**Kick-off memo: three-axis rotary test table**

Calibration laboratories have to turn gyroscopes and inertial units to known angles and rates about three axes that cross in one point. We'll build a three-axis rotary test table for them, four a year.

**Unit under test**
- Up to 40 kg and 280 × 230 × 190 mm (width, depth, height), with its centre of mass 95 mm above its foot and on the crossing.
- The foot takes four M8 screws at 250 × 100 mm and two 8 mm dowels, 224 mm apart across and 50 mm in depth. Other units use M8 on a 50 mm grid.
- It needs up to 64 electrical lines, 60 V at most, including its 28 V, 20 W supply.

**Motion**
- Unlimited turns on every axis.
- Top speeds, one axis at a time: 500, 600 and 1,000 deg/s from the outer axis to the inner. Accelerations: 100, 200 and 300 deg/s².
- All three axes together at 50 deg/s.
- Angle error per axis: 5 arc seconds at most.

**Safety**
- With the power off, every axis holds against a 500 N push by hand.
- Technicians reach in to change units. The outer two frames must then be positively held, and the machine must not start.

**Site**
- Fenced indoor laboratory, 18 to 25 °C, ordinary concrete floor.
- Everything, including what swings, stays within 4.5 × 2.5 m and 3.3 m of height. Only the cables to the control cabinet may leave that space.
- Whole machine: 10 t at most.
- Supply: 400 V three-phase, through a control cabinet that is a separate project.
- The laboratory sights the machine to north with a theodolite.

**Cost**
- Aim for a build cost of €400,000 without the cabinet.

Materials, processes and suppliers are open.

---

## What the moving frames ask of the motors

The payload is small; the frames that carry it set the torque. My inertia estimates, still to be tested:

| Axis | Inertia | Torque for the acceleration | Fitted, rated / peak |
|---|---|---|---|
| Pitch (outer) | 430 kg m² | 430 × 1.75 = 750 N m | 780 / 3,200 N m |
| Yaw (middle) | 57 kg m² | 57 × 3.49 = 200 N m | 126 / 550 N m |
| Roll (inner) | 3.8 kg m² | 3.8 × 5.24 = 20 N m | 56 / 240 N m |

A second load is less obvious. Spinning one axis twists the axis inside it, most at 45°. The middle frame's inertias differ by about 37.3 kg m², so at 500 deg/s (8.73 rad/s) yaw sees ½ × 37.3 × 8.73² = 1,420 N m. No yaw motor of sensible size holds that, so a 2,000 N m toothed lock does. The motors alone hold it up to about 145 deg/s of pitch.

## Choosing the layout

| Choice | Taken | Alternative, and why it loses |
|---|---|---|
| Outer axis | Horizontal, on two pedestals | Upright, the same axis with its drives is 2 × 1,688 = 3,376 mm long, over the 3.3 m limit |
| Frames | Closed octagons | An open fork's arm deflects FL³/3EI; a closed side, built in at both ends, F(2L)³/192EI, an eighth of that |
| Drive | Direct, a motor at each end | A gearbox with 1 arc minute of play gives away 60 arc seconds against a target of 5 |
| Wiring | Slip rings | Cable loops end unlimited turning |
| Bed top | As cast, pedestals bedded in resin | Planing seats on a 4 m casting costs a large machine's time; the cost aim speaks against it |

The pitch axis stands 1,790 mm above the floor. The counterweights sweep a radius of √(665² + 867²) = 1,093 mm, which leaves 397 mm over the bed and tops out at 2,883 mm.

## Keeping three frames light and clear of each other

Both large gimbals are hollow aluminium castings; in iron the same sections would have 2.7 times the inertia. The middle gimbal's drives sweep 795 mm about yaw and clear the outer gimbal's cover knob by about 40 mm. The inner frame's balance stack sweeps 264 mm about roll, inside bosses that start at 280 mm.

Each yaw housing carries a seat with a 40 kg bar in front and a trim weight behind, which balance each other about the gimbal's middle plane. The inner frame has stacked blocks, pocketed as deep as its balance asks.

## Shafts, bearings and the soft aluminium

Each axis end repeats one order: shaft, two back-to-back angular contact bearings, locknut, motor, then lock or encoder, then slip ring. The pitch drums reach 240 mm out of the heads, so the middle of the bearing pair sits 133 mm from the gimbal. At 9 kN per end, the 280/110 mm journal sees 9,000 × 133 / (2.1 × 10⁶) = 0.6 MPa. Stiffness governs, not strength.

- **Pitch screws.** Twelve M16 per end would crush aluminium: 80 kN on 212 mm² of head is 380 MPa. A steel thrust ring spreads it to about 35 MPa.
- **Yaw and roll bearings** sit in steel cartridges. In bare aluminium a 220 mm seat would open by 220 × 11 × 10⁻⁶ × 10 = 0.024 mm over 10 K.
- **Heat.** The lock's end locates each axis and the encoder's end floats. Over 7 K the outer gimbal outgrows the iron bed by about 0.18 mm; the far pitch pair has 11.5 mm each way.
- **Friction.** The drum rings seal by a 0.75 mm gap and grease grooves, since a rubbing seal disturbs slow rates.

## Holding still, and letting people in

Spring-applied locks close when their power drops: 800 N m on pitch, 2,000 on yaw, 300 on roll. A 500 N push at the counterweight's tip is 547 N m.

For loading, 10 mm pins enter the pitch and yaw shaft flanges. The worst push puts 547 / 0.148 = 3.7 kN on the pitch pin, 47 MPa in shear. Bending governs: 6 mm off the plunger's body, 3,700 × 6 / 98 = 227 MPa, so the pin's steel must be specified. Each pin has a two-contact switch in the stop circuit.

## Making four a year

| Pieces | Material | Process | What it asks of the shape |
|---|---|---|---|
| Bed, pedestals, heads, drums, weight seats | Cast iron | Sand casting; fits milled and ground | 1.1° draft, open undersides or core openings |
| Outer and middle gimbal, cage | Aluminium A356 | Sand casting; gimbal seats honed in line | Hand holes or windows that also support the core |
| Inner frame, payload plate, motor plates, dishes | Aluminium 6061-T6 | Milling | Pilots and flat faces |
| Shafts | Alloy steel 42CrMo4 | Turning, grinding | Diameters that step down outward |
| Cartridges, retainers | Steel C45 | Turning | Flanges that pass the housing's motor bore |
| Covers, except the spun seat caps and hood | Aluminium 5052-H32 | Laser cutting | Flat |
| Fitting shims, drum rings, weight plates | Mild steel S235 | Laser cutting; shims ground | Flat |

At this volume a pattern is affordable and a die is not. Both shafts of an axis are the same piece, as are both motor plates, which halves the programs. A solid bed would weigh 4 × 1.8 × 0.235 × 7,200 = 12 t, so it is a 32 mm plate on ribs.

Bought: motors, bearings, locknuts, locks, 26-bit encoders with two opposed read heads, slip rings, plungers, connectors, and 14 levelling mounts of 40 kN, which carry about 6 kN each.

## Getting wires to the middle

Power climbs the near pedestal, except for the far pitch motor's. Most signals cross under the bed through notches in its ribs to the far head. From there both run through slip rings, hollow shafts and hollow gimbal arms, tied to cast bars behind hand holes. Two 37-pole sockets on the inner frame carry 72 lines.

## Building it up, and getting back in

1. Level the bed. Set the pedestals on wedges, pour the resin, then dowel and bolt them.
2. Build each pitch drive in its drum and screw the drum into its head.
3. Bolt down the near head, hang the outer gimbal on its shaft, then slide on the far head. Shim and jack it into line, bolt it, and set its dowels in resin.
4. Screw the gimbal to both pitch shafts from inside its cones. The 290 mm openings pass the 284 mm thrust rings.
5. Fit the inner frame and roll drives to the middle gimbal, slide it in, and build the yaw drives from outside.
6. Fit the weight seats with their bars and trim weights, and balance from the inside outward.

Covers open the heads, cones and arms for service. The yaw and roll cartridges have jacking threads.

## Check against the brief

- **Payload, 40 kg:** room met, 210 mm high for 190, 360 mm between plugs for 280, open front and back for 230; centre of mass met, the foot sits 95 mm below the crossing; pattern and dowels met, 250 × 100 and 224 × 50 mm. Running at full mass is to be tested.
- **Lines:** met, 72 for 64, on 60 V rings.
- **Unlimited turns:** met on all axes by slip rings.
- **Speeds and accelerations:** to be tested. Peak torques are at least 2.7 times the estimates.
- **All axes at 50 deg/s:** to be tested; planned for about 60.
- **5 arc seconds:** to be tested. Encoder resolution is 0.02.
- **Power-off hold:** met on all three axes: 500 N at 1.093, 0.795 and 0.264 m is 547, 398 and 132 N m, against locks of 800, 2,000 and 300.
- **Safe loading:** pins fitted on pitch and yaw, their steel still open; the interlock is to be tested with the cabinet.
- **Space:** met: 4,060 mm over the mounts, 2,186 mm swept width, 2,883 mm high, inside 4.5 × 2.5 × 3.3 m.
- **Mass:** 8.7 t estimated; to be weighed.
- **Supply:** met, 400 V motors.
- **Floor:** met, 6,000 / (80 × 150) = 0.5 MPa under a mount; ordinary concrete bears over 10.
- **North:** a reference prism stands on the bed; its angle to the pitch axis has to be measured.
- **Cost:** not costed; quotes are needed before release. The as-cast bed and the repeated shafts and plates serve it.

Weak spots:
- Above 145 deg/s of pitch, yaw must be locked; the cabinet's controller has to enforce it.
- At 600 deg/s of yaw, roll has to hold an estimated 55 N m with 56 N m rated. The motors just hold that; if tests show more, the 300 N m lock must close for such runs, or the motors grow.
- The counterweights cost inertia: 40 × (0.50² + 0.81²) = 36 kg m² per bar.
- The drum's thick section may keep a shrinkage void despite chills. Ultrasonic inspection must clear the first castings, or the section be thinned.
- The far pitch motor's cable shares the way under the bed with the signals, so it must be a screened one.

design.py (build123d, millimetres) builds the pieces and their assembly, and ends with product, the parts list, where each made piece names the folder of its shop programs. Its other words: bodies: what moves as one, the first standing still; joins: how the copies of a body hold; joints: a tree, each at 0 in the pose drawn; stops: copies that meet at the end of a range; cables: drawn only; order: each copy with the way it comes from, and how far; show: about six seconds of the product at work; yearly: how many are made in a year; spec: the ratings, loads, sizes and flows of such a product; drives: what moves each axis; tools: tool points with their payload; tolerances: datums, sizes and fits that matter, by piece. Part 1 of 4:

FILE: design.py
"""Three-axis rotary test table: two pedestals on a bed carry three nested, direct-driven gimbals (pitch, yaw, roll)."""

import math
from dataclasses import dataclass, replace
from functools import cache

from build123d import *


# ---------------------------------------------------------------- shop standards
THREAD_PITCH = {4: 0.7, 5: 0.8, 6: 1, 8: 1.25, 10: 1.5, 12: 1.75, 16: 2, 20: 2.5, 24: 3, 30: 3.5}
CLEARANCE = {4: 4.5, 5: 5.5, 6: 6.6, 8: 9, 10: 11, 12: 13.5, 16: 17.5, 20: 22}
CAP_HEAD = {4: 7, 5: 8.5, 6: 10, 8: 13, 10: 16, 12: 18, 16: 24, 20: 30, 30: 45}  # ISO 4762
BUTTON_HEAD = {5: 9.5, 6: 10.5, 8: 14, 10: 17.5}  # ISO 7380
SUNK_HEAD = 2.24  # ISO 10642, times the thread
DRAFT = 1.1  # degrees, on all sand castings
SLOPE = math.tan(math.radians(DRAFT))
CAST_R = 6  # in the floors of cast pockets
LEAD_IN = 1
EDGE_BREAK = 0.3  # on the cut edges that a hand meets; not drawn
SLOT_TRAVEL = 2
DRILL_POINT = 0.3  # times the drill
PILOT_PLAY, TAIL_PLAY = 0.06, 0.03  # off the diameter of a spigot, and of a shaft's tail
FITTING_T = 5  # nominal thickness of a shim that is ground to suit

UP = (Align.CENTER, Align.CENTER, Align.MIN)
DOWN = (Align.CENTER, Align.CENTER, Align.MAX)
HERE = [Location()]
FLIP = Rot(180, 0, 0)
TO_FRONT, TO_BACK = Rot(90, 0, 0), Rot(-90, 0, 0)
X_ENDS = [Rot(0, -90, 0), Rot(0, 90, 0)]  # z outward along an axis that lies in x
Z_ENDS = [Location(), Rot(0, 180, 0)]
SIDES = [Rot(0, 0, 180), Location()]  # the near and the far pedestal


def circle(count, diameter, start=None):
    """Spots on a bolt circle, the first half a step off the x axis."""
    start = 180 / count if start is None else start
    turns = [math.radians(start + 360 * k / count) for k in range(count)]
    return [(diameter / 2 * math.cos(t), diameter / 2 * math.sin(t)) for t in turns]


def row(count, step, middle=0):
    return [middle + step * (k - (count - 1) / 2) for k in range(count)]


def grid(xs, ys):
    return [(x, y) for x in xs for y in ys]


def both(value):
    return (-value, value)


def places(spots, z=0, frames=HERE, flip=False):
    return [frame * Pos(x, y, z) * (FLIP if flip else Location()) for frame in frames for x, y in spots]


def along(frames, *stations):
    return [frame * Pos(0, 0, z) for frame in frames for z in stations]


@dataclass(frozen=True)
class Holes:
    """Like holes, each sunk along -z of its place: plain, reamed, tapped, countersunk or counterbored."""

    kind: str
    size: float
    depth: float
    at: list
    through: bool = True
    sink: float = 0  # depth of a counterbore
    fine: float = 0  # pitch of a fine thread

    @property
    def pitch(self):
        return self.fine or THREAD_PITCH[self.size]

    @property
    def drill(self):
        if self.kind == "tapped":
            return math.ceil((self.size - self.pitch) * 10 - 1e-6) / 10
        return CLEARANCE[self.size] if self.kind in ("countersunk", "counterbored") else self.size

    @property
    def drilled(self):
        return self.depth + (3 * self.pitch if self.kind == "tapped" and not self.through else 0)

    @property
    def mouth(self):
        return SUNK_HEAD * self.size if self.kind == "countersunk" else CAP_HEAD[self.size] + 2


@dataclass(frozen=True)
class Screws:
    """A set of screws: thread, length, the thickness that they clamp, and their spots."""

    m: int
    length: int
    grip: float
    spots: list
    norm: str = "ISO4762"

    @property
    def name(self):
        return f"{self.norm} M{self.m}x{self.length}"

    @property
    def reach(self):
        return math.ceil(self.length - self.grip + 2 * THREAD_PITCH[self.m])

    def at(self, z=0, frames=HERE, flip=False):
        return places(self.spots, z, frames, flip)

    def clear(self, wall, z=0, frames=HERE, flip=False, sink=0):
        if self.norm == "ISO10642":
            return Holes("countersunk", self.m, wall, self.at(z, frames, flip))
        if sink:
            return Holes("counterbored", self.m, wall, self.at(z, frames, flip), sink=sink)
        return Holes("plain", CLEARANCE[self.m], wall, self.at(z, frames, flip))

    def tapped(self, z=0, frames=HERE, flip=False, wall=0):
        return Holes("tapped", self.m, wall or self.reach, self.at(z, frames, flip), through=bool(wall))


@dataclass(frozen=True)
class Dowels:
    d: int
    length: int
    grip: float
    spots: list

    @property
    def name(self):
        return f"ISO2338 {self.d}x{self.length}"

    def at(self, z=0, frames=HERE, flip=False):
        return places(self.spots, z, frames, flip)

    def through(self, wall, z=0, frames=HERE, flip=False):
        return Holes("reamed", self.d, wall, self.at(z, frames, flip))

    def blind(self, z=0, frames=HERE, flip=False):
        return Holes("reamed", self.d, self.length - self.grip + 2, self.at(z, frames, flip), through=False)


@dataclass(frozen=True)
class Keys:
    """Parallel keys to DIN 6885 A: their size, the standard's depths of keyway, and their angles round the shaft."""

    width: int
    height: int
    length: int
    in_shaft: float
    in_hub: float
    angles: tuple

    @property
    def name(self):
        return f"parallel key {self.width}x{self.height}x{self.length}, DIN 6885 A"


# ---------------------------------------------------------------- the pose
AXIS_HEIGHT = 1790
PITCH_ANGLE, YAW_ANGLE = -3.5, -3

# ---------------------------------------------------------------- bed
BED_L, BED_W, BED_H = 4000, 1800, 235
MOUNT_H = 65
BED_TOP = MOUNT_H + BED_H
BED_PLATE, BED_WALL, BED_RIB = 32, 26, 20
# No mill takes the bed, so its top stays as cast, and each pedestal is levelled on wedges and bedded in resin, which takes up the casting's warp
CHOCK_T, CHOCK_OPENING, CHOCK_OPENING_X = 5, (570, 960), -52
CROSS_RIBS, LONG_RIBS = (240, 720, 1130, 1570), (205, 552)
POCKET_W, POCKET_H, POCKET_DEEP, POCKET_R, POCKET_TOP, POCKET_WALL = 155, 152, 115, 20, 28, 20
SIDE_POCKETS, END_POCKETS = (-1900, -955, 0, 955, 1900), both(295)
SIDE_HOLE_D, SIDE_HOLE_X, SIDE_HOLE_Z = 60, 1230, -127
END_HOLE_D, END_HOLE_Y, END_HOLE_Z = 70, 133, -112
MOUNT_THREAD, MOUNT_STUD, MOUNT_INSET = 24, 35, 60
BED_DUCT_X, BED_DUCT_D, RIB_NOTCH = 1740, 150, (120, 110)  # cable way from pedestal to pedestal
TRANSPORT_X, TRANSPORT_Y, TRANSPORT_PIN = row(3, 253, 1438), row(2, 193, 751), 16
PRISM_AT = Pos(-1310, 750, 0)
PRISM_SCREWS = Screws(8, 30, 15, grid(both(40), [0]))
LOOSE_SCREWS = [(-1933, -693), (-1922, -768), (-1861, -821), (-1875, -744), (-1856, -666),
                (-1935, 790), (-1940, 700), (-1850, 760), (-1885, 830), (-1880, 690),
                (1960, -715), (1950, -770), (1905, -810), (1940, -855)]
PAD_AT, PAD = Pos(1530, -745, 0), (420, 280, 25)
SPARE_AT, SPARE = Pos(1610, -720, PAD[2]), (245, 190, 50)

# ---------------------------------------------------------------- pedestals: x outward from the middle of their top
PEDESTAL_X, PEDESTAL_H = 1641, 950
TOP_L, TOP_W = 502, 910
FOOT_X, FOOT_L, FOOT_W, FOOT_T = -60, 762, 1190, 40
BASE_INNER, BASE_W, PEDESTAL_R = -371, 1030, 8
PEDESTAL_WALL, PEDESTAL_ROOF, DUCT = 28, 55, (260, 300)
COLUMN_H = PEDESTAL_H - FOOT_T
FOOT_SCREW_X, FOOT_SCREW_Y = row(4, 237, FOOT_X + 1), row(6, 221)
FOOT_SCREWS = Screws(20, 80, FOOT_T + CHOCK_T, grid(FOOT_SCREW_X, FOOT_SCREW_Y[::5]) + grid(FOOT_SCREW_X[::3], FOOT_SCREW_Y[1:5]))
FOOT_DOWELS = Dowels(16, 70, FOOT_SCREWS.grip, grid([FOOT_X], both(LONG_RIBS[1])))
END_FACE = Pos(TOP_L / 2, 0, PEDESTAL_H) * Rot(0, 90 - DRAFT, 0)  # x runs down the face
SIDE_FACES = [turn * Pos(0, TOP_W / 2, PEDESTAL_H) * Rot(math.degrees(math.atan((BASE_W - TOP_W) / 2 / COLUMN_H)) - 90, 0, 0) for turn in SIDES]
JACK_DROP = 20  # holes for the heads' aligning jacks, closed by screws
JACK_SEAT, JACK_SEAT_R, JACK_SEAT_INSET = 16, 10, 1  # a milled flat under each head: its side, the radius of its run-out, and how far it lies inside the top's edge
END_SEATS = Rot(0, 0, -90) * Pos(0, TOP_L / 2 - JACK_SEAT_INSET, PEDESTAL_H) * TO_BACK
SIDE_SEATS = [turn * Pos(0, TOP_W / 2 - JACK_SEAT_INSET, PEDESTAL_H) * TO_BACK for turn in SIDES]
END_JACKS = Screws(8, 10, 0, grid(row(5, 80), [JACK_DROP]), "ISO7380")
SIDE_JACKS = Screws(8, 10, 0, grid(row(5, 62), [JACK_DROP]), "ISO7380")
WINDOW_AT, WINDOW = END_FACE * Pos(713, -170, 0), (135, 195)
GLAND_THREAD, GLAND_SPOTS = 16, grid(row(3, 38, 727), row(4, 50, 240))
PLUG_BASE, PANEL_CUTOUT = (90, 165), (82, 120)  # bulkhead housing of size 48 B, with its holes at 70 x 148
PANEL = (185, 245, 6)
PANEL_AT = WINDOW_AT * Pos(0, 0, -PEDESTAL_WALL)
PANEL_SCREWS = Screws(6, 16, PANEL[2], grid(both(80), both(110)))
PLUG_SCREWS = Screws(6, 12, 6, grid(both(35), both(74)))
EARTH_LUG_T, EARTH_LUG_L, EARTH_BARREL = 2, 22, 7
EARTH_STUD = Screws(6, 8, EARTH_LUG_T, [(0, 90)])
LINK_STUD = Screws(6, 12, EARTH_LUG_T, [(0, 0)])  # earths a gimbal
HATCH_AT, HATCH, HATCH_COVER = SIDE_FACES[0] * Pos(0, 680, 0), (300, 260), (370, 330, 3)  # in the near pedestal's back
HATCH_SCREWS = Screws(6, 16, HATCH_COVER[2], grid(both(170), row(3, 150)), "ISO7380")

# ---------------------------------------------------------------- heads: z outward along the pitch axis, x down
HEAD_FACE = PEDESTAL_X - TOP_L // 2
HEAD_COVER_T = 6
HEAD_L = TOP_L - HEAD_COVER_T
HEAD_FOOT = PEDESTAL_H + FITTING_T  # the head stands on its shim
HEAD_SHIM_OPENING = (410, 700)
HEAD_DROP = AXIS_HEIGHT - BED_TOP - CHOCK_T - HEAD_FOOT
CROWN_R, WAIST_DROP, WAIST_R, HEAD_W, HEAD_FLANGE = 368, 110, 80, 764, 47
HEAD_WALL, HEAD_FRONT = 22, 40
HEAD_SEAT = Pos(HEAD_DROP, 0, TOP_L / 2) * Rot(0, -90, 0)  # the head's foot
HEAD_AT = Pos(-TOP_L / 2, 0, HEAD_FOOT + HEAD_DROP) * X_ENDS[1]
HEAD_SCREWS = Screws(20, 80, HEAD_FLANGE + FITTING_T, grid(row(8, 64), both(422)))
HEAD_DOWELS = Dowels(16, 80, HEAD_SCREWS.grip, grid([0], both(415)))
DOWEL_POT = 20  # the head's hole round a dowel is filled with locating resin once both bores are in line, in place of reaming the two together
COVER_SCREWS = Screws(6, 20, HEAD_COVER_T, circle(12, 2 * CROWN_R - HEAD_WALL, 0)[3:10] + grid([220], both(349)) + grid([380], both(362))
                      + grid([HEAD_DROP - 24], row(4, 220)), "ISO10642")
BOARD, BOARD_CORNER, BOARD_AT, STANDOFF_H = (120, 100, 2), 3, Pos(395, 0, HEAD_FRONT) * Rot(0, 0, 90), 12
BOARD_SCREWS = Screws(4, 8, BOARD[2], grid(both(54), both(44)))
BOARD_PLUGS = {"supply": (38, -40), "control": (-25, -40), "pitch lock": (38, 40), "slip ring": (-5, 40)}
HEADER_H = 12
LOCK_WATTS = {"Pitch": 90, "Yaw": 70, "Roll": 30}

# ---------------------------------------------------------------- drums
DRUM_D, DRUM_L, RING_T = 676, 240, 15
DRUM_FACE = HEAD_FACE - DRUM_L
DRUM_PILOT, DRUM_WALL, DRUM_FRONT, DRUM_RIB = 460, 22, 35, 36
GUSSET, GUSSET_TIP, GUSSET_ANGLES = (120, 20), (452, 10), row(4, 30)  # ribs under the drum: length and thickness, radius and land of the tip
DRUM_SCREWS = Screws(16, 70, HEAD_FRONT, circle(8, 560))
RING_SCREWS = Screws(10, 35, RING_T, circle(12, 424), "ISO10642")
RING_PLUG = Screws(8, 10, 0, [(85, -252)], "ISO7380")  # closes the hole for forcing the ring off
NIPPLE_AT, NIPPLE_THREAD = Pos(-60, 154, 0) * FLIP, 6  # in line with the balls
GREASE_GAP, GREASE_GROOVES, GREASE_GROOVE = 0.75, (2.5, 8.5), (4, 3)  # gap seal in the drum ring: starts, width and depth of the shaft's grooves
DRUM_WAYS, DRUM_WAY_D = grid(both(45), both(270)), 20  # for the stow switch's lead
WAY_D = 12.5

# ---------------------------------------------------------------- outer gimbal: octagons as half length, half height, reach and slope of the diagonals
ARM_ANGLE = 28
OUTER_OUTSIDE, OUTER_INSIDE = (1000, 700, 760, ARM_ANGLE), (845, 540, 600, ARM_ANGLE)
OUTER_DEPTH, OUTER_CORNER, OUTER_EDGE = 330, 45, 12
OUTER_WALL, OUTER_END_WALL, BOSS_WEB, ARM_RIB_AT = 20, 25, 40, 150
WEB_SEAT, THRUST_RING = (288, 44), (284, 204, 12)  # the back-faced seat inside each cone, and the steel ring under its screws
CONE_FROM, CONE_D = 840, (372, 474)
HOUSING_D, HOUSING_FROM = 510, 520
PLUG_X, PLUG_Z, PLUG_THREAD, PLUG_PITCH = 617, 442, 30, 2
PLUG_SHANK, PLUG_FLANGE, PLUG_KNOB, PLUG_PINS = 18, (72, 8), (38, 18), grid(both(27), [0])
ACCESS_D, ACCESS_COVER = 290, (350, 3)
ACCESS_SCREWS = Screws(5, 12, ACCESS_COVER[1], circle(6, 324, 20), "ISO7380")
KNOB, KNOB_SCREW = (34, 14), 4  # this one of the far cover's screws has a black knob
HOUSING_COVER = (490, 15)
HOUSING_SCREWS = Screws(6, 30, HOUSING_COVER[1], circle(6, 400, 0), "ISO10642")
YAW_WAYS, YAW_WAY_D, STOW_WAY = grid(both(207), [0]), 32, [(-195, 70)]  # the wide ways pass an M23 plug
EYE_AT = Pos(0, -HOUSING_D / 2 - 3, -630) * TO_FRONT
EYE_THREAD = 12  # for the hoist ring, which comes off before a run, as do the loose things on the bed


def arm(x, z):
    """The middle of a diagonal, in the quarter of these signs: x along it, z outward."""
    slope = math.radians(ARM_ANGLE)
    return Pos(x * PLUG_X, 0, z * PLUG_Z) * Rot(0, math.degrees(math.atan2(x * math.sin(slope), z * math.cos(slope))), 0)


ARMS = [arm(x, z) for z in (1, -1) for x in (-1, 1)]
PLUGS_AT = [a * Pos(0, -OUTER_DEPTH / 2, 0) * TO_FRONT for a in ARMS]
ARM_BACK = OUTER_OUTSIDE[2] - math.hypot(PLUG_X, PLUG_Z) * math.sin(math.atan2(PLUG_Z, PLUG_X) + math.radians(ARM_ANGLE))  # from a diagonal's middle to its outer face
ARM_TOP = ARMS[0] * Pos(-ARM_RIB_AT, 0, ARM_BACK) * Rot(DRAFT, 0, 0)
ARM_SCREWS = Screws(10, 16, 0, grid(both(16), [-125]))
OUTER_HAND_HOLE, OUTER_ARM_COVER = (200, 80), (250, 120, 3)  # in the back of each diagonal
OUTER_HAND_HOLES_AT = [a * Pos(0, OUTER_DEPTH / 2, 0) * TO_BACK for a in ARMS]
OUTER_ARM_SCREWS = Screws(5, 12, OUTER_ARM_COVER[2], grid(both(113), both(40)), "ISO7380")
TIE_BAR, TIE_BAR_Y, OUTER_TIE_BARS = 16, -22, both(75)  # cast across the room under each hand hole, for the cable ties

# ---------------------------------------------------------------- weights on the outer gimbal
SEAT_W, SEAT_T, SEAT_FRONT, SEAT_BACK, SEAT_CHAMFER = 510, 78, -182, 350, 35
LUG_FRONT, LUG_BACK, LUG_FOOT, LUG_H = -310, -210, 30, 120
SEAT_BORE, SEAT_GROOVE, LUG_POCKET, LUG_WALL, LUG_FLOOR = 312, (466, 44, 28), (205, 50), 35, 20
SEAT_SINK, SEAT_HEEL = 34, 2
SEAT_SCREWS = Screws(16, 80, 56, grid(both(190), both(95)) + grid(both(80), [196]))
SEAT_SIDE = Pos(-SEAT_W / 2, 0, LUG_FOOT) * Rot(0, -90 - DRAFT, 0)
SEAT_SIDE_SCREWS = Screws(8, 12, 0, grid([-12], (175, 205)))
CAP_D, CAP_H, CAP_FLANGE, SPUN_T, SPUN_R = 300, 55, 356, 2, 8
CAP_SCREWS = Screws(5, 12, SPUN_T, circle(6, 338, 0), "ISO7380")
LUG_FACE = Pos(0, LUG_FRONT, LUG_FOOT + LUG_H / 2) * TO_FRONT
WEIGHT_PLATE, WEIGHT_BAR, WEIGHT_EDGE = (490, LUG_H, 20), (130, LUG_H, 335), 3
PLATE_SCREWS = Screws(16, 50, WEIGHT_PLATE[2], grid((-200, -120, 120, 200), [0]))
BAR_SCREWS = Screws(12, 45, WEIGHT_PLATE[2], grid(both(40), both(35)), "ISO10642")
BAR_HOLES, BAR_HOLE_D = (75, 235), 20
SADDLE, SADDLE_X, SADDLE_Z, SADDLE_R, SADDLE_PAD = (430, 128, 45), 1003, 241, 236, 60
SADDLES_AT = [turn * Pos(SADDLE_X, 0, -SADDLE_Z) * Rot(0, 90, 0) * Rot(0, 0, 90) for turn in SIDES]
SADDLE_SCREWS = Screws(12, 65, SADDLE[2], grid(both(110), [-34]))
TRIM_FRONT, TRIM_BACK, TRIM_WIDTHS, TRIM_T = 262, 422, (440, 200), 160  # one hangs on each seat, behind its housing, and balances that seat's bar
TRIM_SCREWS = Screws(16, 110, SEAT_T, grid(row(4, 100), [292]))
RIDER = (100, 190, 55)
RIDER_AT = ARMS[2] * Pos(108, 0, ARM_BACK) * Rot(-DRAFT, 0, 0) * Pos(0, 155, 0)
RIDER_SCREWS = Screws(12, 70, RIDER[2], grid([0], (-72, -32)), "ISO10642")

# ---------------------------------------------------------------- middle gimbal
MIDDLE_OUTSIDE, MIDDLE_INSIDE = (412, 390, 435, 32), (305, 285, 322, 40)
MIDDLE_DEPTH, MIDDLE_CORNER, MIDDLE_EDGE = 244, 30, 8
MIDDLE_WALL, MIDDLE_FRAME_WALL, MIDDLE_END_WALL = 14, 17, 24
HUB_D, HUB_FROM, HUB_RELIEF = 350, 292, 345
BOSS_D, BOSS_FROM, BOSS_TO = 416, 280, 398
SHIM, DISH_D, DISH_RIM, DISH_TOP = (434, 300, 9.5), 430, 5, 250
DISH_PILOT, DISH_SPIGOT, DISH_FLOOR = 150, 18, 10
DISH_FACE = BOSS_TO + SHIM[2]
DISH_SCREWS = Screws(10, 40, DISH_FLOOR + SHIM[2], circle(12, 360))
DISH_DOWELS = Dowels(12, 40, DISH_SCREWS.grip, grid(both(180), [0]))
MIDDLE_FRONT = Pos(0, -MIDDLE_DEPTH / 2, 0) * TO_FRONT
TAG = (48, 6)
TAG_SCREWS = Screws(6, 16, TAG[1], grid(both(365), [228]))
MIDDLE_HAND_HOLE, MIDDLE_ARM_COVER = (116, 60), (156, 90, 3)  # in the back of each diagonal
MIDDLE_ARMS = [Pos(x * 280, 0, z * 266) * Rot(0, x * z * 35, 0) for x, z in grid(both(1), both(1))]
MIDDLE_HAND_HOLES_AT = [a * Pos(0, MIDDLE_DEPTH / 2, 0) * TO_BACK for a in MIDDLE_ARMS]
MIDDLE_ARM_SCREWS = Screws(5, 12, MIDDLE_ARM_COVER[2], grid(both(68), [0]), "ISO7380")
ROLL_WAYS, ROLL_WAY_D = grid(both(145), [0]), 25  # in line with the arms; they pass an M17 plug
CAGE_D, CAGE_L, CAGE_WALL, CAGE_BASE, CAGE_LIP, CAGE_BORES, CAGE_WINDOW = 384, 200, 9, 10, 14, (244, 324), (190, 145, 35)
HOOD_END, HOOD_R = 780, 12
HOOD_SCREWS = Screws(5, 12, SPUN_T, [(0, 0)], "ISO7380")

# ---------------------------------------------------------------- inner frame
FRAME, FRAME_CHAMFER = (540, 180, 280), 40
FRAME_WINDOW = (460, 230, 25)
FRAME_RAIL = (FRAME[2] - FRAME_WINDOW[1]) / 2
TABLE, TABLE_GRID = (400, FRAME[1], 20), grid(row(8, 50), row(3, 50))  # M8 on a 50 mm grid
TABLE_SCREWS = Screws(8, 40, FRAME_RAIL, grid(both(188), both(70)))
TABLE_DOWELS = Dowels(8, 24, 10, grid(both(188), [0]))  # in a hole and a slot, so the plate comes back to the same place after each change
UNIT_D, UNIT_L, UNIT_FOOT = 190, 224, (280, 140, 12)
UNIT_SCREWS = Screws(8, 25, UNIT_FOOT[2], grid(both(125), both(50)))
UNIT_DOWELS = Dowels(8, 20, 8, [(-112, -25), (112, 25)])  # in a hole and a slot of the test unit's foot
SOCKET_THREAD, SOCKET_SHANK, SOCKET_FLANGE, COUPLING, PAYLOAD_PLUG_L = 24, 16, 5, (22, 10), 45
BLOCK, CAP_WEIGHT = (160, 170, 40), (150, 120, 30)
BLOCK_POCKET, BLOCK_POCKETS = (38, 30), grid(both(45), both(45))  # in each block's underside
STACKS_AT = [turn * Pos(x, 0, FRAME[2] / 2) for turn in (Location(), FLIP) for x in both(88)]
BLOCK_SCREWS = Screws(10, 100, 2 * BLOCK[2], grid([0], both(35)))
CAPPED_SCREWS = Screws(10, 130, 2 * BLOCK[2] + CAP_WEIGHT[2], BLOCK_SCREWS.spots)

# ---------------------------------------------------------------- drives
PLATE_SPIGOT, UNIT_BASE, END_FLANGE, RETAINER_T, RETAINER_NOSE, LIP = 4, 10, 6, 8, 3, 12
FLOAT = 2.5  # room each side of the outer rings, at the floating end of yaw and roll
UNIT_SPIGOT, DISC_T, LOCK_ROOM, ENCODER_ROOM = 5, 8, 0.5, 1.5  # the rooms lie each side of the disc
KEY_INSET = 5  # from a shaft's end to its keyways
SPACER_D, SPACER_BORE, SPACER_H, SPACER_EDGE = 12, CLEARANCE[6], 34, 0.3  # the post that a slip ring's fork rides on
FORK_W, FORK_T, FORK_PLAY, ARM_W, ARM_FOOT = 22, 4, 0.4, 12, 17
POWER_TRACK, SIGNAL_TRACK, RING_ENDS = 10, 3, 50  # of a slip ring's length: each 600 V way, each 60 V way, and its two bearings
STOW_BRACKET, STOW_AXIS, STOW_OFF, STOW_PIN, STOW_STROKE, STOW_THREAD = (70, 28, 27), 14, 2, 10, 10, 16
STOW_SEAT = 16  # of the bracket, under its screws' heads
STOW_SCREWS = Screws(10, 35, STOW_SEAT + FITTING_T, grid(both(22), [0]))
STOW_BLANKS = Screws(10, 12, 0, STOW_SCREWS.spots, "ISO7380")  # close the far drum ring's holes against dust


@dataclass(frozen=True)
class Drive:
    """One end of an axis. Stations are distances from the crossing of the three axes."""

    face: float  # station where the shaft meets the gimbal that it carries
    spigot: tuple  # diameter, length
    flange: tuple  # diameter, length
    bore: float
    shaft_screws: Screws
    dowel: Dowels
    bearing: str
    rings: tuple  # bore, outside, width, thickness of a ring
    first: float  # station of the inboard bearing
    gap: float  # between the two bearings
    nut: tuple  # outside, width, pitch
    stator: tuple  # outside, bore, length
    rotor: tuple  # bore, thickness of its flange
    rotor_seat: float
    rotor_screws: Screws
    stator_screws: Screws
    lead: tuple  # spots and diameter of the holes for the motor's lead
    mouth: float  # station of the housing's outer face
    plate: tuple  # outside, thickness
    plate_screws: Screws
    tail: float
    tail_screws: Screws
    tail_dowels: Dowels
    located: int  # the end that carries the lock and locates the axis; the encoder's end floats
    lock_d: float
    encoder_d: float
    unit_h: float
    unit_screws: Screws
    unit_dowel: Dowels
    ear_screws: Screws
    keys: Keys = None  # in the tail, under a toothed lock's hub; sized to the hollow tail's wall
    slip: tuple = ()  # bore, outside and length of a through-bore slip ring
    capsule: tuple = ()  # of the slip rings in the shafts' bores: outside, diameter and height of the core's stub
    ways: tuple = ()  # of the power ring at the lock, and of the signal ring at the encoder
    cartridge: tuple = ()  # pilot, flange, station of the flange's seat
    cartridge_screws: Screws = None
    shim: float = 0  # under the cartridge's flange
    stow: float = 0  # station of the face that carries the stow bracket's shim

    second = property(lambda d: d.first + d.rings[2] + d.gap)
    last = property(lambda d: d.second + d.rings[2])
    cartridge_top = property(lambda d: d.last + FLOAT + RETAINER_NOSE)
    floor = property(lambda d: d.cartridge[2] - d.shim)
    neck = property(lambda d: min(d.rings[0] + 2 * d.rings[3] - 2, d.flange[0]))
    outer_land = property(lambda d: d.rings[1] - 2 * d.rings[3] + 2)
    stator_top = property(lambda d: d.mouth - PLATE_SPIGOT)
    shoulder = property(lambda d: d.stator_top - d.rotor_screws.m - 3 - d.rotor[1])
    plate_top = property(lambda d: d.mouth + d.plate[1])
    unit_top = property(lambda d: d.plate_top + d.unit_h)
    end = property(lambda d: d.unit_top + 2)
    slip_foot = property(lambda d: d.end + END_FLANGE)
    register = property(lambda d: d.tail + 40)
    capsule_lengths = property(lambda d: [ways * track + RING_ENDS for ways, track in zip(d.ways, (POWER_TRACK, SIGNAL_TRACK))])
    stow_frame = property(lambda d: Pos(0, d.flange[0] / 2 + STOW_OFF + STOW_BRACKET[1] / 2, d.stow) * Rot(0, 180, 0))
    stow_axis = property(lambda d: Pos(0, d.flange[0] / 2, d.stow - FITTING_T - STOW_AXIS) * TO_BACK)

    def hub_dowels(self, end):
        """One at the encoder; two at the lock, unless it is keyed."""
        at_lock = [] if self.keys else self.tail_dowels.spots
        return replace(self.tail_dowels, spots=at_lock if end == self.located else self.tail_dowels.spots[:1])

    def keyways(self, origin=0):
        """The middle of each keyway's floor, z outward, in a piece whose origin lies at this station."""
        floor, z = self.tail / 2 - self.keys.in_shaft, self.end - KEY_INSET - self.keys.length / 2 - origin
        return [Rot(0, 0, angle) * Pos(floor, 0, z) * X_ENDS[1] for angle in self.keys.angles]


PITCH = Drive(
    face=1080, spigot=(200, 10), flange=(296, 81.5), bore=110,  # the lathe swings 300
    shaft_screws=Screws(16, 80, WEB_SEAT[1] + THRUST_RING[2], circle(12, 250)), dowel=Dowels(12, 60, WEB_SEAT[1], [(0, -125)]),
    bearing="71956", rings=(280, 380, 46, 15), first=1161.5, gap=11.5, nut=(330, 38, 4),
    stator=(385, 312, 160), rotor=(265, 16), rotor_seat=258, rotor_screws=Screws(12, 35, 16, circle(8, 215)),
    stator_screws=Screws(8, 40, 24, circle(12, 364)), lead=([(181, 0)], 18),
    mouth=1480, plate=(450, 20), plate_screws=Screws(10, 40, 20, circle(8, 422, 0)),
    tail=160, tail_screws=Screws(8, 25, 2 * END_FLANGE, circle(12, 135)), tail_dowels=Dowels(8, 20, END_FLANGE, circle(2, 135, 0)),
    located=0, lock_d=340, encoder_d=330, unit_h=80, unit_screws=Screws(10, 30, UNIT_BASE, circle(6, 300, 0)), unit_dowel=Dowels(8, 24, 10, [(0, -150)]),
    ear_screws=Screws(6, 45, SPACER_H, [(0, 145)]), capsule=(99, 80, 100), ways=(28, 96), stow=DRUM_FACE - RING_T)
YAW = Drive(
    face=470, spigot=(180, 6), flange=(240, 25), bore=70,
    shaft_screws=Screws(12, 45, 25, circle(12, 210)), dowel=Dowels(10, 40, 25, [(0, -105)]),
    bearing="71932", rings=(160, 220, 28, 9), first=522, gap=10, nut=(190, 25, 3),
    stator=(310, 242, 80), rotor=(200, 10), rotor_seat=154, rotor_screws=Screws(8, 25, 10, circle(8, 128)),
    stator_screws=Screws(6, 30, 16, circle(8, 292)), lead=(grid(both(140), [0]), 16),
    mouth=705, plate=(500, 12), plate_screws=Screws(8, 30, 12, circle(8, 335), "ISO10642"),
    tail=100, tail_screws=Screws(8, 25, 2 * END_FLANGE, circle(8, 85)), tail_dowels=Dowels(8, 20, END_FLANGE, circle(1, 85, 0)), keys=Keys(14, 9, 70, 5.5, 3.8, both(90)),
    located=0, lock_d=250, encoder_d=232, unit_h=80, unit_screws=Screws(8, 25, UNIT_BASE, circle(12, 208)), unit_dowel=Dowels(8, 24, 10, [(0, -104)]),
    ear_screws=Screws(6, 45, SPACER_H, [(0, 104)]), capsule=(66, 50, 38), ways=(16, 84),
    cartridge=(250, 298, 575), cartridge_screws=Screws(8, 45, 24 + FLOAT, circle(12, 274)), stow=HOUSING_FROM - HOUSING_COVER[1])
ROLL = Drive(
    face=FRAME[0] / 2, spigot=(110, 5), flange=(170, 16), bore=36,
    shaft_screws=Screws(8, 30, 16, circle(8, 150)), dowel=Dowels(8, 30, 16, [(0, -75)]),
    bearing="71920", rings=(100, 140, 20, 6.5), first=367, gap=25, nut=(130, 18, 2),
    stator=(230, 172, 80), rotor=(140, 8), rotor_seat=96, rotor_screws=Screws(6, 20, 8, circle(8, 79)),
    stator_screws=Screws(5, 25, 16, circle(8, 216)), lead=([(0, -108)], 10),
    mouth=540, plate=(326, 12), plate_screws=Screws(8, 30, 12, circle(8, 290)),
    tail=60, tail_screws=Screws(5, 20, 2 * END_FLANGE, circle(6, 48)), tail_dowels=Dowels(5, 16, END_FLANGE, circle(1, 48, 0)), keys=Keys(8, 7, 40, 4, 3.3, (180,)),
    located=1, lock_d=204, encoder_d=204, unit_h=50, unit_screws=Screws(6, 25, UNIT_BASE, circle(6, 180, 0)), unit_dowel=Dowels(8, 24, 10, [(0, -90)]),
    ear_screws=Screws(6, 45, SPACER_H, [(0, 92)]), slip=(62, 164, 110), ways=(36, 36),
    cartridge=(180, 226, 425), cartridge_screws=Screws(8, 40, 20.5 + FLOAT, circle(8, 204)), shim=2.5)
CAGE_SCREWS = Screws(8, 40, ROLL.plate[1] + CAGE_BASE, ROLL.plate_screws.spots)
DRUM_SEAT = PITCH.last + PITCH.gap - DRUM_FACE
DRUM_END = PITCH.mouth - DRUM_FACE
DRUM_BORE = PITCH.stator[2] + 10
DRUM_LAND = PITCH.nut[0] + 2  # a gap seal round the locknut, between bearings and motor
DISH_H = YAW.face - DISH_FACE
SEAT_TOP = YAW.plate_top + SEAT_T
HOOD_D = ROLL.plate[0] + 0.2
HOOD_L = HOOD_END - SPUN_T - ROLL.mouth - 0.5
OUTER_EARTH = X_ENDS[0] * Pos(0, 125, PITCH.face - PITCH.shaft_screws.grip) * FLIP * Rot(0, 0, 90)  # on the near thrust ring
MIDDLE_EARTH = Pos(-92, 92, ROLL.plate[1]) * Rot(0, 0, 225)  # on the motor plate under the hood


def round_rim(diameter, z):
    """Four places on a rim, each facing outward."""
    return [Rot(0, 0, angle) * Pos(diameter / 2, 0, z) * X_ENDS[1] for angle in (45, 135, 225, 315)]


# ================================================================ features
def sink(*rows):
    """Cuts rows of holes into the part that is being built."""
    for holes in rows:
        with Locations(*holes.at):
            Cylinder(holes.drill / 2, holes.drilled, align=DOWN, mode=Mode.SUBTRACT)
            if holes.kind == "tapped":
                Cylinder(holes.size / 2, holes.depth, align=DOWN, mode=Mode.SUBTRACT)
            if holes.kind == "countersunk":
                Cone(holes.drill / 2, holes.mouth / 2, (holes.mouth - holes.drill) / 2, align=DOWN, mode=Mode.SUBTRACT)
            if holes.kind == "counterbored":
                Cylinder(holes.mouth / 2, holes.sink, align=DOWN, mode=Mode.SUBTRACT)
            if not holes.through:
                with Locations((0, 0, -holes.drilled)):
                    Cone(0, holes.drill / 2, DRILL_POINT * holes.drill, align=DOWN, mode=Mode.SUBTRACT)


def dowel_slot(pins, place, depth):
    """It lies along x of its place, which points at the pilot or the other dowel, so that its pin only clocks the piece."""
    with BuildPart() as slot:
        with BuildSketch(place):
            SlotCenterToCenter(SLOT_TRAVEL, pins.d)
        extrude(amount=-depth)
    return slot.part


def radial_slot(pins, top, depth, which=0):
    """The slot for one of these dowels, pointing at the piece's axis."""
    x, y = pins.spots[which]
    return dowel_slot(pins, Pos(x, y, top) * Rot(0, 0, math.degrees(math.atan2(y, x))), depth)


def edges_at(builder, z):
    return builder.edges().filter_by(lambda edge: all(abs((edge @ t).Z - z) < 0.01 for t in (0, 0.5, 1)))


def broken(corners):
    """The (radius, z) points of a closed outline of (diameter, z) corners; a third number is a corner's chamfer."""
    corners = [c for c, after in zip(corners, corners[1:] + corners[:1]) if c[:2] != after[:2]]
    points = []
    for before, corner, after in zip(corners[-1:] + corners, corners, corners[1:] + corners[:1]):
        here = Vector(corner[0] / 2, corner[1])
        if len(corner) == 2:
            points.append(here)
        else:
            points += [here + (Vector(c[0] / 2, c[1]) - here).normalized() * corner[2] for c in (before, after)]
    return [(p.X, p.Y) for p in points]


def half_section(corners):
    with BuildSketch(Plane.XZ) as section:
        Polygon(*broken(corners), align=None)
    return section.sketch


def turned(corners):
    with BuildPart() as part:
        revolve(half_section(corners), Axis.Z)
    return part.part


def ring(inside, outside, length, edge=0.5):
    return [(inside, 0, edge), (outside, 0, edge), (outside, length, edge), (inside, length, edge)]


def plain(size, radius, holes=()):
    """A flat piece on z = 0, with round corners."""
    with BuildPart() as part:
        with BuildSketch():
            RectangleRounded(size[0], size[1], radius)
        extrude(amount=size[2])
        sink(*holes)
    return part.part


def disc(outside, inside, thickness, holes=()):
    with BuildPart() as part:
        with BuildSketch():
            Circle(outside / 2)
            if inside:
                Circle(inside / 2, mode=Mode.SUBTRACT)
        extrude(amount=thickness)
        sink(*holes)
    return part.part


def octagon(sizes, corner, grow=0, plane=Plane.XZ):
    x, z, reach = (size + grow for size in sizes[:3])
    sin, cos = math.sin(math.radians(sizes[3])), math.cos(math.radians(sizes[3]))
    side, top = (reach - x * sin) / cos, (reach - z * cos) / sin
    with BuildSketch(plane) as shape:
        Polygon((x, side), (top, z), (-top, z), (-x, side), (-x, -side), (-top, -z), (top, -z), (x, -side), align=None)
        fillet(shape.vertices(), corner)
    return shape.sketch


def gimbal_frame(outside, inside, depth, corner, edge):
    """A closed eight-sided frame, drafted both ways from its middle plane."""
    with BuildPart() as frame:
        extrude(octagon(outside, corner), depth / 2, both=True, taper=DRAFT)
        for way in (1, -1):
            mouth = octagon(inside, corner, depth / 2 * SLOPE, Plane.XZ.offset(way * depth / 2))
            extrude(mouth, -way * depth / 2, taper=DRAFT, mode=Mode.SUBTRACT)
        layers = frame.edges().group_by(Axis.Y)
        fillet(layers[0] + layers[-1], edge)
    return frame.part


def frame_hollow(outside, inside, depth, corner, wall):
    with BuildPart() as hollow:
        extrude(octagon(outside, corner, -wall), depth / 2 - wall, both=True)
        extrude(octagon(inside, corner, wall), depth / 2, both=True, mode=Mode.SUBTRACT)
        layers = hollow.edges().group_by(Axis.Y)
        fillet(layers[0] + layers[-1], wall / 2)
    return hollow.part


def hand_holes(size, at, wall):
    with BuildPart() as holes:
        with BuildSketch(*along(at, 2)):
            RectangleRounded(*size, 20)
        extrude(amount=-wall - 4)
    return holes.part


# ================================================================ bed
SIDE_WALLS = [Pos(0, -BED_W / 2, 0) * TO_FRONT, Rot(0, 0, 180) * Pos(0, -BED_W / 2, 0) * TO_FRONT]  # x along the wall, y up, z outward
END_WALLS = [Rot(0, 0, angle) * Pos(0, -BED_L / 2, 0) * TO_FRONT for angle in both(90)]
POCKETS_AT = places(grid(SIDE_POCKETS, [0]), 0, SIDE_WALLS) + places(grid(END_POCKETS, [0]), 0, END_WALLS)
MOUNTS_AT = [p * Pos(0, -BED_H, -MOUNT_INSET) * TO_BACK for p in POCKETS_AT]
LIFTING_HOLES = [(SIDE_HOLE_D, places(grid(both(SIDE_HOLE_X), [SIDE_HOLE_Z]), 0, SIDE_WALLS)),
                 (END_HOLE_D, places(grid(both(END_HOLE_Y), [END_HOLE_Z]), 0, END_WALLS))]
PEDESTALS_ON_BED = [turn * Pos(PEDESTAL_X, 0, 0) for turn in SIDES]
BED_HOLES = [
    Holes("tapped", FOOT_SCREWS.m, FOOT_SCREWS.reach, FOOT_SCREWS.at(0, PEDESTALS_ON_BED), through=False),  # through the plate, blind over a rib
    FOOT_DOWELS.blind(0, PEDESTALS_ON_BED), PRISM_SCREWS.tapped(0, [PRISM_AT]),
    Holes("tapped", 30, BED_PLATE + 4, places([(a * x, b * y) for x, y in grid(TRANSPORT_X, TRANSPORT_Y) for a, b in grid(both(1), both(1))])),
    Holes("plain", TRANSPORT_PIN, 22, places([(a * x, b * sum(TRANSPORT_Y) / 2) for x in TRANSPORT_X[::2] for a, b in grid(both(1), both(1))]), through=False),
    Holes("tapped", MOUNT_THREAD, BED_H - POCKET_TOP - POCKET_H + 1, [p * FLIP for p in MOUNTS_AT])]


def bays(ribs, half):
    """Middle and width of each bay between the ribs and the outer walls."""
    lines = [-half + BED_WALL + BED_H * SLOPE - BED_RIB / 2, *(-r for r in ribs[::-1]), *ribs, half - BED_WALL - BED_H * SLOPE + BED_RIB / 2]
    return [((a + b) / 2, b - a - BED_RIB) for a, b in zip(lines, lines[1:])]


@cache
def bed_skin():
    """The ribbed plate, open underneath."""
    with BuildPart() as bed:
        with BuildSketch():
            Rectangle(BED_L, BED_W)
        extrude(amount=-BED_H, taper=DRAFT)
        with BuildSketch(Plane.XY.offset(-BED_H)):
            for (x, length), (y, width) in grid(bays(CROSS_RIBS, BED_L / 2), bays(LONG_RIBS, BED_W / 2)):
                with Locations((x, y)):
                    RectangleRounded(length, width, 15)
            for mount in MOUNTS_AT:
                with Locations(Pos(0, 0, BED_H) * mount):
                    RectangleRounded(POCKET_W + 2 * POCKET_WALL, 2 * (POCKET_DEEP + POCKET_WALL - MOUNT_INSET), 15, mode=Mode.SUBTRACT)
        extrude(amount=BED_H - BED_PLATE, taper=DRAFT, mode=Mode.SUBTRACT)
        fillet(edges_at(bed, -BED_PLATE), CAST_R)
        with BuildSketch(Plane.XY.offset(-BED_H)):
            Rectangle(2 * BED_DUCT_X, RIB_NOTCH[0])
        extrude(amount=RIB_NOTCH[1], taper=5, mode=Mode.SUBTRACT)
        with Locations(*grid(both(BED_DUCT_X), [0])):
            Cone(BED_DUCT_D / 2 + 3, BED_DUCT_D / 2, BED_PLATE, align=DOWN, mode=Mode.SUBTRACT)
    return bed.part


@cache
def bed_hollow():
    """The pockets over the mounts, and the holes for lifting bars."""
    with BuildPart() as hollow:
        with BuildSketch(*[p * Pos(0, -POCKET_TOP - POCKET_H / 2, 1) for p in POCKETS_AT]):
            RectangleRounded(POCKET_W, POCKET_H, POCKET_R)
        extrude(amount=-POCKET_DEEP - 1)
        for diameter, at in LIFTING_HOLES:
            with Locations(*at):
                Cylinder(diameter / 2, 2 * BED_WALL, align=DOWN)
    return hollow.part


@cache
def make_bed():
    with BuildPart() as bed:
        add(bed_skin())
        add(bed_hollow(), mode=Mode.SUBTRACT)
        sink(*BED_HOLES)
    return bed.part


def make_transport_pad():
    return plain(PAD, 25)


def make_spare_weight():
    return plain(SPARE, 12)


# ================================================================ pedestals
PEDESTAL_HOLES = [FOOT_SCREWS.clear(FOOT_T, FOOT_T), FOOT_DOWELS.through(FOOT_T, FOOT_T), HEAD_SCREWS.tapped(PEDESTAL_H), HEAD_DOWELS.through(PEDESTAL_ROOF, PEDESTAL_H),
                  END_JACKS.tapped(0, [END_SEATS]), SIDE_JACKS.tapped(0, SIDE_SEATS)]
JACK_ROWS = [END_JACKS.at(0, [END_SEATS]), *(SIDE_JACKS.at(0, [seats]) for seats in SIDE_SEATS)]
ENTRY_HOLES = [Holes("tapped", GLAND_THREAD, PEDESTAL_WALL + 1, places(GLAND_SPOTS, 0, [END_FACE]), fine=1.5), PANEL_SCREWS.tapped(0, [PANEL_AT], flip=True),
               HATCH_SCREWS.tapped(0, [HATCH_AT])]


def column(low, high, wall=0):
    """The tapered box between two heights, or the room inside its walls."""
    side, end = [], []
    for z, turn in ((low, 1), (high, -1)):
        down = PEDESTAL_H - z
        inner, outer = -TOP_L / 2 + (BASE_INNER + TOP_L / 2) * down / COLUMN_H + wall, TOP_L / 2 + down * SLOPE - wall
        half = (TOP_W + (BASE_W - TOP_W) * down / COLUMN_H) / 2 - wall
        side += [(inner, z), (outer, z)][::turn]
        end += [(-half, z), (half, z)][::turn]
    with BuildPart() as part:
        for plane, corners, mode in ((Plane.XZ, side, Mode.ADD), (Plane.YZ, end, Mode.INTERSECT)):
            with BuildSketch(plane):
                Polygon(*corners, align=None)
            extrude(amount=FOOT_W, both=True, mode=mode)
        fillet(part.edges().filter_by(lambda edge: edge.bounding_box().size.Z > 1), PEDESTAL_R)
    return part.part


@cache
def pedestal_skin(stock=0):
    with BuildPart() as pedestal:
        with BuildSketch(Plane.XY.offset(-stock)), Locations((FOOT_X, 0)):
            RectangleRounded(FOOT_L + 2 * stock * SLOPE, FOOT_W + 2 * stock * SLOPE, PEDESTAL_R)
        extrude(amount=FOOT_T + stock, taper=DRAFT)
        add(column(FOOT_T, PEDESTAL_H + stock))
        fillet(min(pedestal.faces().filter_by(Axis.Z), key=lambda face: abs(face.center().Z - FOOT_T)).inner_wires()[0].edges(), CAST_R)
    return pedestal.part


@cache
def pedestal_hollow(entry):
    with BuildPart() as hollow:
        add(column(-10, PEDESTAL_H - PEDESTAL_ROOF, PEDESTAL_WALL))
        fillet(hollow.edges().group_by(Axis.Z)[-1], CAST_R)
        with BuildSketch(Plane.XY.offset(PEDESTAL_H + 10)):
            RectangleRounded(*DUCT, 30)
        extrude(amount=-PEDESTAL_ROOF - 20)
        if entry:
            with BuildSketch(WINDOW_AT * Pos(0, 0, 5)):
                RectangleRounded(*WINDOW, 8)
            extrude(amount=-PEDESTAL_WALL - 10)
            add(hand_holes(HATCH, [HATCH_AT], PEDESTAL_WALL))
    return hollow.part


def pedestal(entry):
    with BuildPart() as part:
        add(pedestal_skin())
        add(pedestal_hollow(entry), mode=Mode.SUBTRACT)
        with BuildSketch(*[seat * Pos(0, 0, JACK_SEAT_R) * TO_FRONT for seats in JACK_ROWS for seat in seats]):
            SlotCenterToCenter(JACK_SEAT, 2 * JACK_SEAT_R)
        extrude(amount=JACK_SEAT / 2, both=True, mode=Mode.SUBTRACT)
        sink(*PEDESTAL_HOLES, *(ENTRY_HOLES if entry else []))
    return part.part


def make_entry_pedestal():
    return pedestal(entry=True)


def make_plain_pedestal():
    return pedestal(entry=False)


PANEL_HOLES = [PANEL_SCREWS.clear(PANEL[2], PANEL[2]), PLUG_SCREWS.tapped(PANEL[2], wall=PANEL[2]), EARTH_STUD.tapped(PANEL[2], wall=PANEL[2])]


def make_connector_panel():
    with BuildPart() as panel:
        with BuildSketch():
            RectangleRounded(PANEL[0], PANEL[1], 6)
            RectangleRounded(*PANEL_CUTOUT, 4, mode=Mode.SUBTRACT)
        extrude(amount=PANEL[2])
        sink(*PANEL_HOLES)
    return panel.part


def make_hatch_cover():
    return plain(HATCH_COVER, 12, [HATCH_SCREWS.clear(HATCH_COVER[2], HATCH_COVER[2])])


# ================================================================ heads
HEAD_HOLES = [DRUM_SCREWS.clear(HEAD_FRONT, flip=True), Holes("plain", 25, HEAD_FRONT, places(DRUM_WAYS[:1], flip=True)), COVER_SCREWS.tapped(HEAD_L),
              HEAD_SCREWS.clear(HEAD_FLANGE, 0, [HEAD_SEAT], flip=True), Holes("plain", DOWEL_POT, HEAD_FLANGE, HEAD_DOWELS.at(0, [HEAD_SEAT], flip=True)),
              Holes("tapped", BOARD_SCREWS.m, 10, BOARD_SCREWS.at(0, [BOARD_AT]), through=False)]
HEAD_COVER_HOLES = [COVER_SCREWS.clear(HEAD_COVER_T, HEAD_COVER_T)]


def head_outline(z=0, wall=0, stock=0):
    """The round crown, the waist under it and the flanged foot; with a wall, the room inside."""
    radius, floor = CROWN_R - wall, HEAD_DROP - HEAD_FLANGE
    waist = math.sqrt(CROWN_R**2 - WAIST_DROP**2) - wall
    with BuildSketch(Plane.XY.offset(z)) as outline:
        Circle(radius)
        drop = math.sqrt(radius**2 - waist**2)
        Polygon((drop, -waist), (floor, wall - HEAD_W / 2), (floor, HEAD_W / 2 - wall), (drop, waist), align=None)
        fillet(outline.vertices().filter_by(lambda v: abs(v.X - drop) < 1), WAIST_R)
        if not wall:
            with Locations((floor, 0)):
                Rectangle(HEAD_FLANGE + stock, TOP_W, align=(Align.MIN, Align.CENTER))
    return outline.sketch


@cache
def head_skin(stock=0):
    with BuildPart() as head:
        extrude(head_outline(-stock, stock=stock), HEAD_L + 2 * stock)
    return head.part

@cache
def head_hollow(stock=0):
    with BuildPart() as hollow:
        extrude(head_outline(HEAD_FRONT, HEAD_WALL), HEAD_L - HEAD_FRONT + 10)
        fillet(hollow.edges().group_by(Axis.Z)[0], CAST_R)
        add(turned([(0, -10), (DRUM_PILOT - 2 * stock, -10), (DRUM_PILOT - 2 * stock, HEAD_FRONT), (0, HEAD_FRONT)]))
        if not stock:
            Cone(DRUM_PILOT / 2 + LEAD_IN, DRUM_PILOT / 2, LEAD_IN, align=UP)
        with BuildSketch(HEAD_SEAT * Pos(0, 0, -10)):
            RectangleRounded(*DUCT, 30)
        extrude(amount=HEAD_FLANGE + 20)
    return hollow.part


@cache
def make_head():
    with BuildPart() as head:
        add(head_skin())
        add(head_hollow(), mode=Mode.SUBTRACT)
        sink(*HEAD_HOLES)
    return head.part


def make_head_cover():
    with BuildPart() as cover:
        extrude(head_outline(), HEAD_COVER_T)
        sink(*HEAD_COVER_HOLES)
    return cover.part


def make_head_shim():
    """Ground to suit, in height and in tilt, so that the two heads' bores come into line."""
    with BuildPart() as shim:
        with BuildSketch():
            RectangleRounded(TOP_L, TOP_W, PEDESTAL_R)
            RectangleRounded(*HEAD_SHIM_OPENING, 30, mode=Mode.SUBTRACT)
        extrude(amount=FITTING_T)
        sink(HEAD_SCREWS.clear(FITTING_T, FITTING_T), Holes("plain", DOWEL_POT, FITTING_T, HEAD_DOWELS.at(FITTING_T)))
    return shim.part


DRUM_HOLES = [RING_SCREWS.tapped(flip=True), Holes("plain", DRUM_WAY_D, DRUM_FRONT, places(DRUM_WAYS, flip=True)), DRUM_SCREWS.tapped(DRUM_L), PITCH.plate_screws.tapped(DRUM_END)]
DRUM_RING_HOLES = [RING_SCREWS.clear(RING_T, flip=True), RING_PLUG.tapped(flip=True, wall=RING_T), Holes("plain", WAY_D, RING_T, places(DRUM_WAYS[3:], flip=True)),
                   STOW_SCREWS.tapped(0, [Pos(0, 0, -PITCH.stow) * PITCH.stow_frame], wall=RING_T), Holes("tapped", NIPPLE_THREAD, RING_T, [NIPPLE_AT])]


@cache
def drum_skin(stock=0):
    """Shell, ribs, the sleeve that runs on into the head, and the gussets on its lower side, +x."""
    back = DRUM_D - 2 * (DRUM_L + stock) * SLOPE
    sleeve = [(DRUM_PILOT + 9, DRUM_L + stock), (DRUM_PILOT + 5, DRUM_END + stock)] if stock else [(DRUM_PILOT - PILOT_PLAY, DRUM_L), (DRUM_PILOT - PILOT_PLAY, DRUM_END, LEAD_IN)]
    with BuildPart() as drum:
        revolve(half_section([(0, -stock), (DRUM_D + 2 * stock * SLOPE, -stock), (back, DRUM_L + stock), *sleeve, (0, DRUM_END + stock)]), Axis.Z)
        with BuildSketch(Plane.XY.offset(DRUM_L + 4)) as pockets:
            Circle(DRUM_D / 2 - DRUM_L * SLOPE - DRUM_WALL)
            Circle(DRUM_PILOT / 2 + 6, mode=Mode.SUBTRACT)
            with PolarLocations(0, 4, 22.5, 180):
                Rectangle(DRUM_D, DRUM_RIB, mode=Mode.SUBTRACT)
            fillet(pockets.vertices(), 15)
        extrude(amount=DRUM_FRONT - DRUM_L - 4, taper=DRAFT, mode=Mode.SUBTRACT)
        fillet(edges_at(drum, DRUM_FRONT), CAST_R)
        root, (tip, land) = back / 2 - 5, GUSSET_TIP
        with BuildSketch(*[Rot(0, 0, angle) * TO_FRONT for angle in GUSSET_ANGLES]):
            Polygon((root, DRUM_L - GUSSET[0] - land), (tip, DRUM_L - land), (tip, DRUM_L + stock), (root, DRUM_L + stock), align=None)
        extrude(amount=GUSSET[1] / 2, both=True)
    return drum.part


@cache
def drum_hollow(stock=0):
    """The bearing seat, its shoulder and the stator's bore."""
    seat, bore, land = PITCH.rings[1] - 2 * stock, PITCH.stator[0] - 2 * stock, DRUM_LAND - 2 * stock
    flare, step = 2 * LEAD_IN * (not stock), DRUM_END - DRUM_BORE
    return turned([(0, -2 * stock), (seat + flare, -2 * stock), (seat, LEAD_IN), (seat, DRUM_SEAT - stock), (land, DRUM_SEAT - stock), (land, step + stock),
                   (bore, step + stock), (bore, DRUM_END - LEAD_IN), (bore + flare, DRUM_END + 2 * stock), (0, DRUM_END + 2 * stock)])


@cache
def make_drum():
    with BuildPart() as drum:
        add(drum_skin())
        add(drum_hollow(), mode=Mode.SUBTRACT)
        sink(*DRUM_HOLES)
    return drum.part


def make_drum_ring():
    """Holds the bearings in; its bore and the shaft's grease-filled grooves seal them without rubbing."""
    return disc(DRUM_D, PITCH.flange[0] + 2 * GREASE_GAP, RING_T, DRUM_RING_HOLES)


def make_lock_board():
    return plain(BOARD, BOARD_CORNER, [Holes("plain", 4.3, BOARD[2], BOARD_SCREWS.at(BOARD[2]))])


# ================================================================ outer gimbal
OUTER_HOLES = [
    PITCH.shaft_screws.clear(WEB_SEAT[1], PITCH.face, X_ENDS), PITCH.dowel.through(WEB_SEAT[1], PITCH.face, X_ENDS),
    SADDLE_SCREWS.tapped(0, SADDLES_AT, wall=OUTER_WALL + 4),
    YAW.cartridge_screws.tapped(YAW.cartridge[2], Z_ENDS), YAW.plate_screws.tapped(YAW.mouth, Z_ENDS), SEAT_SCREWS.tapped(YAW.mouth, Z_ENDS, wall=OUTER_END_WALL),
    Holes("plain", YAW_WAY_D, OUTER_END_WALL, places(YAW_WAYS, YAW.mouth, Z_ENDS)),
    ACCESS_SCREWS.tapped(CONE_FROM, X_ENDS, flip=True), HOUSING_SCREWS.tapped(HOUSING_FROM, Z_ENDS, flip=True),
    Holes("plain", WAY_D, OUTER_END_WALL, places(STOW_WAY, HOUSING_FROM, Z_ENDS[1:], flip=True)),
    Holes("tapped", PLUG_THREAD, OUTER_WALL, PLUGS_AT, fine=PLUG_PITCH), OUTER_ARM_SCREWS.tapped(0, OUTER_HAND_HOLES_AT, wall=OUTER_WALL),
    RIDER_SCREWS.tapped(0, [RIDER_AT], wall=OUTER_WALL + 1), Holes("tapped", EYE_THREAD, OUTER_WALL + 4, [EYE_AT]), ARM_SCREWS.tapped(0, [ARM_TOP], wall=OUTER_WALL + 1)]


def cone_d(x):
    return CONE_D[0] + (CONE_D[1] - CONE_D[0]) * (x - CONE_FROM) / (PITCH.face - CONE_FROM)


def stepped_bore(drive, start, stock):
    """The seat of a bearing cartridge, and the stator's bore over it."""
    pilot, bore, floor = drive.cartridge[0] - 2 * stock, drive.stator[0] - 2 * stock, drive.floor + stock
    flare = 2 * LEAD_IN * (not stock)
    return [(0, start), (pilot, start), (pilot, floor), (bore, floor), (bore, drive.mouth - LEAD_IN),
            (bore + flare, drive.mouth + 2 * stock), (0, drive.mouth + 2 * stock)]


def pilot_bore(diameter, start, face, stock):
    diameter -= 2 * stock
    return [(0, start), (diameter, start), (diameter, face - LEAD_IN), (diameter + 2 * LEAD_IN * (not stock), face + 2 * stock), (0, face + 2 * stock)]


@cache
def outer_skin(stock=0):
    with BuildPart() as gimbal:
        add(gimbal_frame(OUTER_OUTSIDE, OUTER_INSIDE, OUTER_DEPTH, OUTER_CORNER, OUTER_EDGE))
        with Locations(*along(X_ENDS, CONE_FROM)):
            Cone(CONE_D[0] / 2, cone_d(PITCH.face + stock) / 2, PITCH.face + stock - CONE_FROM, align=UP)
        with Locations(*along(Z_ENDS, HOUSING_FROM)):
            Cylinder(HOUSING_D / 2, YAW.mouth + stock - HOUSING_FROM, align=UP)
        with BuildSketch(Plane.XZ), Locations(*[(x, -SADDLE_Z + SADDLE_SCREWS.spots[0][1]) for x in both(SADDLE_X - 6)]):
            Rectangle(22, SADDLE_PAD)  # pads for the saddles
        extrude(amount=OUTER_DEPTH / 2 - 20, both=True, taper=DRAFT)
        with Locations(EYE_AT):
            Cone(23, 22, 12, align=DOWN)
        if not stock:
            with Locations(*[p * Pos(0, SADDLE_SCREWS.spots[0][1], 0) for p in SADDLES_AT]):
                Box(OUTER_DEPTH, SADDLE_PAD + 2, 8, align=UP, mode=Mode.SUBTRACT)
    return gimbal.part


@cache
def outer_hollow(stock=0):
    """One room through arms, cones and housings, with ribs, tie bars and a hand hole in each diagonal and a sleeve in each housing."""
    web, seat, near = PITCH.face - BOSS_WEB, PITCH.face - WEB_SEAT[1] - stock, CONE_FROM + OUTER_END_WALL
    low, high, sleeve = HOUSING_FROM + OUTER_END_WALL, YAW.mouth - OUTER_END_WALL, YAW.cartridge[2] - OUTER_END_WALL
    with BuildPart() as hollow:
        add(frame_hollow(OUTER_OUTSIDE, OUTER_INSIDE, OUTER_DEPTH, OUTER_CORNER, OUTER_WALL))
        with BuildSketch(*[a * Pos(x, 0, 0) * X_ENDS[1] for a in ARMS for x in both(ARM_RIB_AT)]):
            Rectangle(140, OUTER_DEPTH)
            RectangleRounded(80, OUTER_DEPTH - 100, 25, mode=Mode.SUBTRACT)
        extrude(amount=0.4 * OUTER_WALL, both=True, mode=Mode.SUBTRACT)
        with Locations(*[a * Pos(x, TIE_BAR_Y, 0) for a in ARMS for x in OUTER_TIE_BARS]):
            Cylinder(TIE_BAR / 2, 140, mode=Mode.SUBTRACT)
        add(hand_holes(OUTER_HAND_HOLE, OUTER_HAND_HOLES_AT, OUTER_WALL))
        with Locations(*X_ENDS):
            add(turned([(0, CONE_FROM - 6), (ACCESS_D, CONE_FROM - 6), (ACCESS_D, near + 2), (cone_d(near) - 2 * OUTER_WALL, near + 2),
                        (cone_d(web) - 2 * OUTER_WALL, web, 8), (0, web)]))
            add(turned([(0, seat), (WEB_SEAT[0], seat), (WEB_SEAT[0], web), (0, web)]), mode=Mode.SUBTRACT)
            add(turned(pilot_bore(PITCH.spigot[0], seat, PITCH.face, stock)))
        with Locations(*Z_ENDS):
            add(turned([(0, low), (HOUSING_D - 2 * OUTER_WALL, low, 6), (HOUSING_D - 2 * OUTER_WALL, high, 6), (0, high)]))
            add(turned([(0, HOUSING_FROM), (YAW.cartridge[0] + 50, HOUSING_FROM), (YAW.cartridge[0] + 50, sleeve - 20), (YAW.stator[0] + 50, sleeve + 10),
                        (YAW.stator[0] + 50, YAW.mouth), (0, YAW.mouth)]), mode=Mode.SUBTRACT)
            add(turned(stepped_bore(YAW, HOUSING_FROM - 6, stock)))
    return hollow.part


@cache
def make_outer_gimbal():
    with BuildPart() as gimbal:
        add(outer_skin())
        add(outer_hollow(), mode=Mode.SUBTRACT)
        sink(*OUTER_HOLES)
    return gimbal.part


THRUST_RING_HOLES = [LINK_STUD.tapped(0, [Pos(0, OUTER_EARTH.position.Y, 0) * FLIP], wall=THRUST_RING[2])]


def make_thrust_ring():
    """Spreads the preload of a pitch shaft's screws over the aluminium."""
    return disc(*THRUST_RING, [PITCH.shaft_screws.clear(THRUST_RING[2], flip=True), *THRUST_RING_HOLES])


def make_outer_arm_cover():
    return plain(OUTER_ARM_COVER, 12, [OUTER_ARM_SCREWS.clear(OUTER_ARM_COVER[2], flip=True)])


PLUG_RELIEF = (PLUG_THREAD - 3, 5)
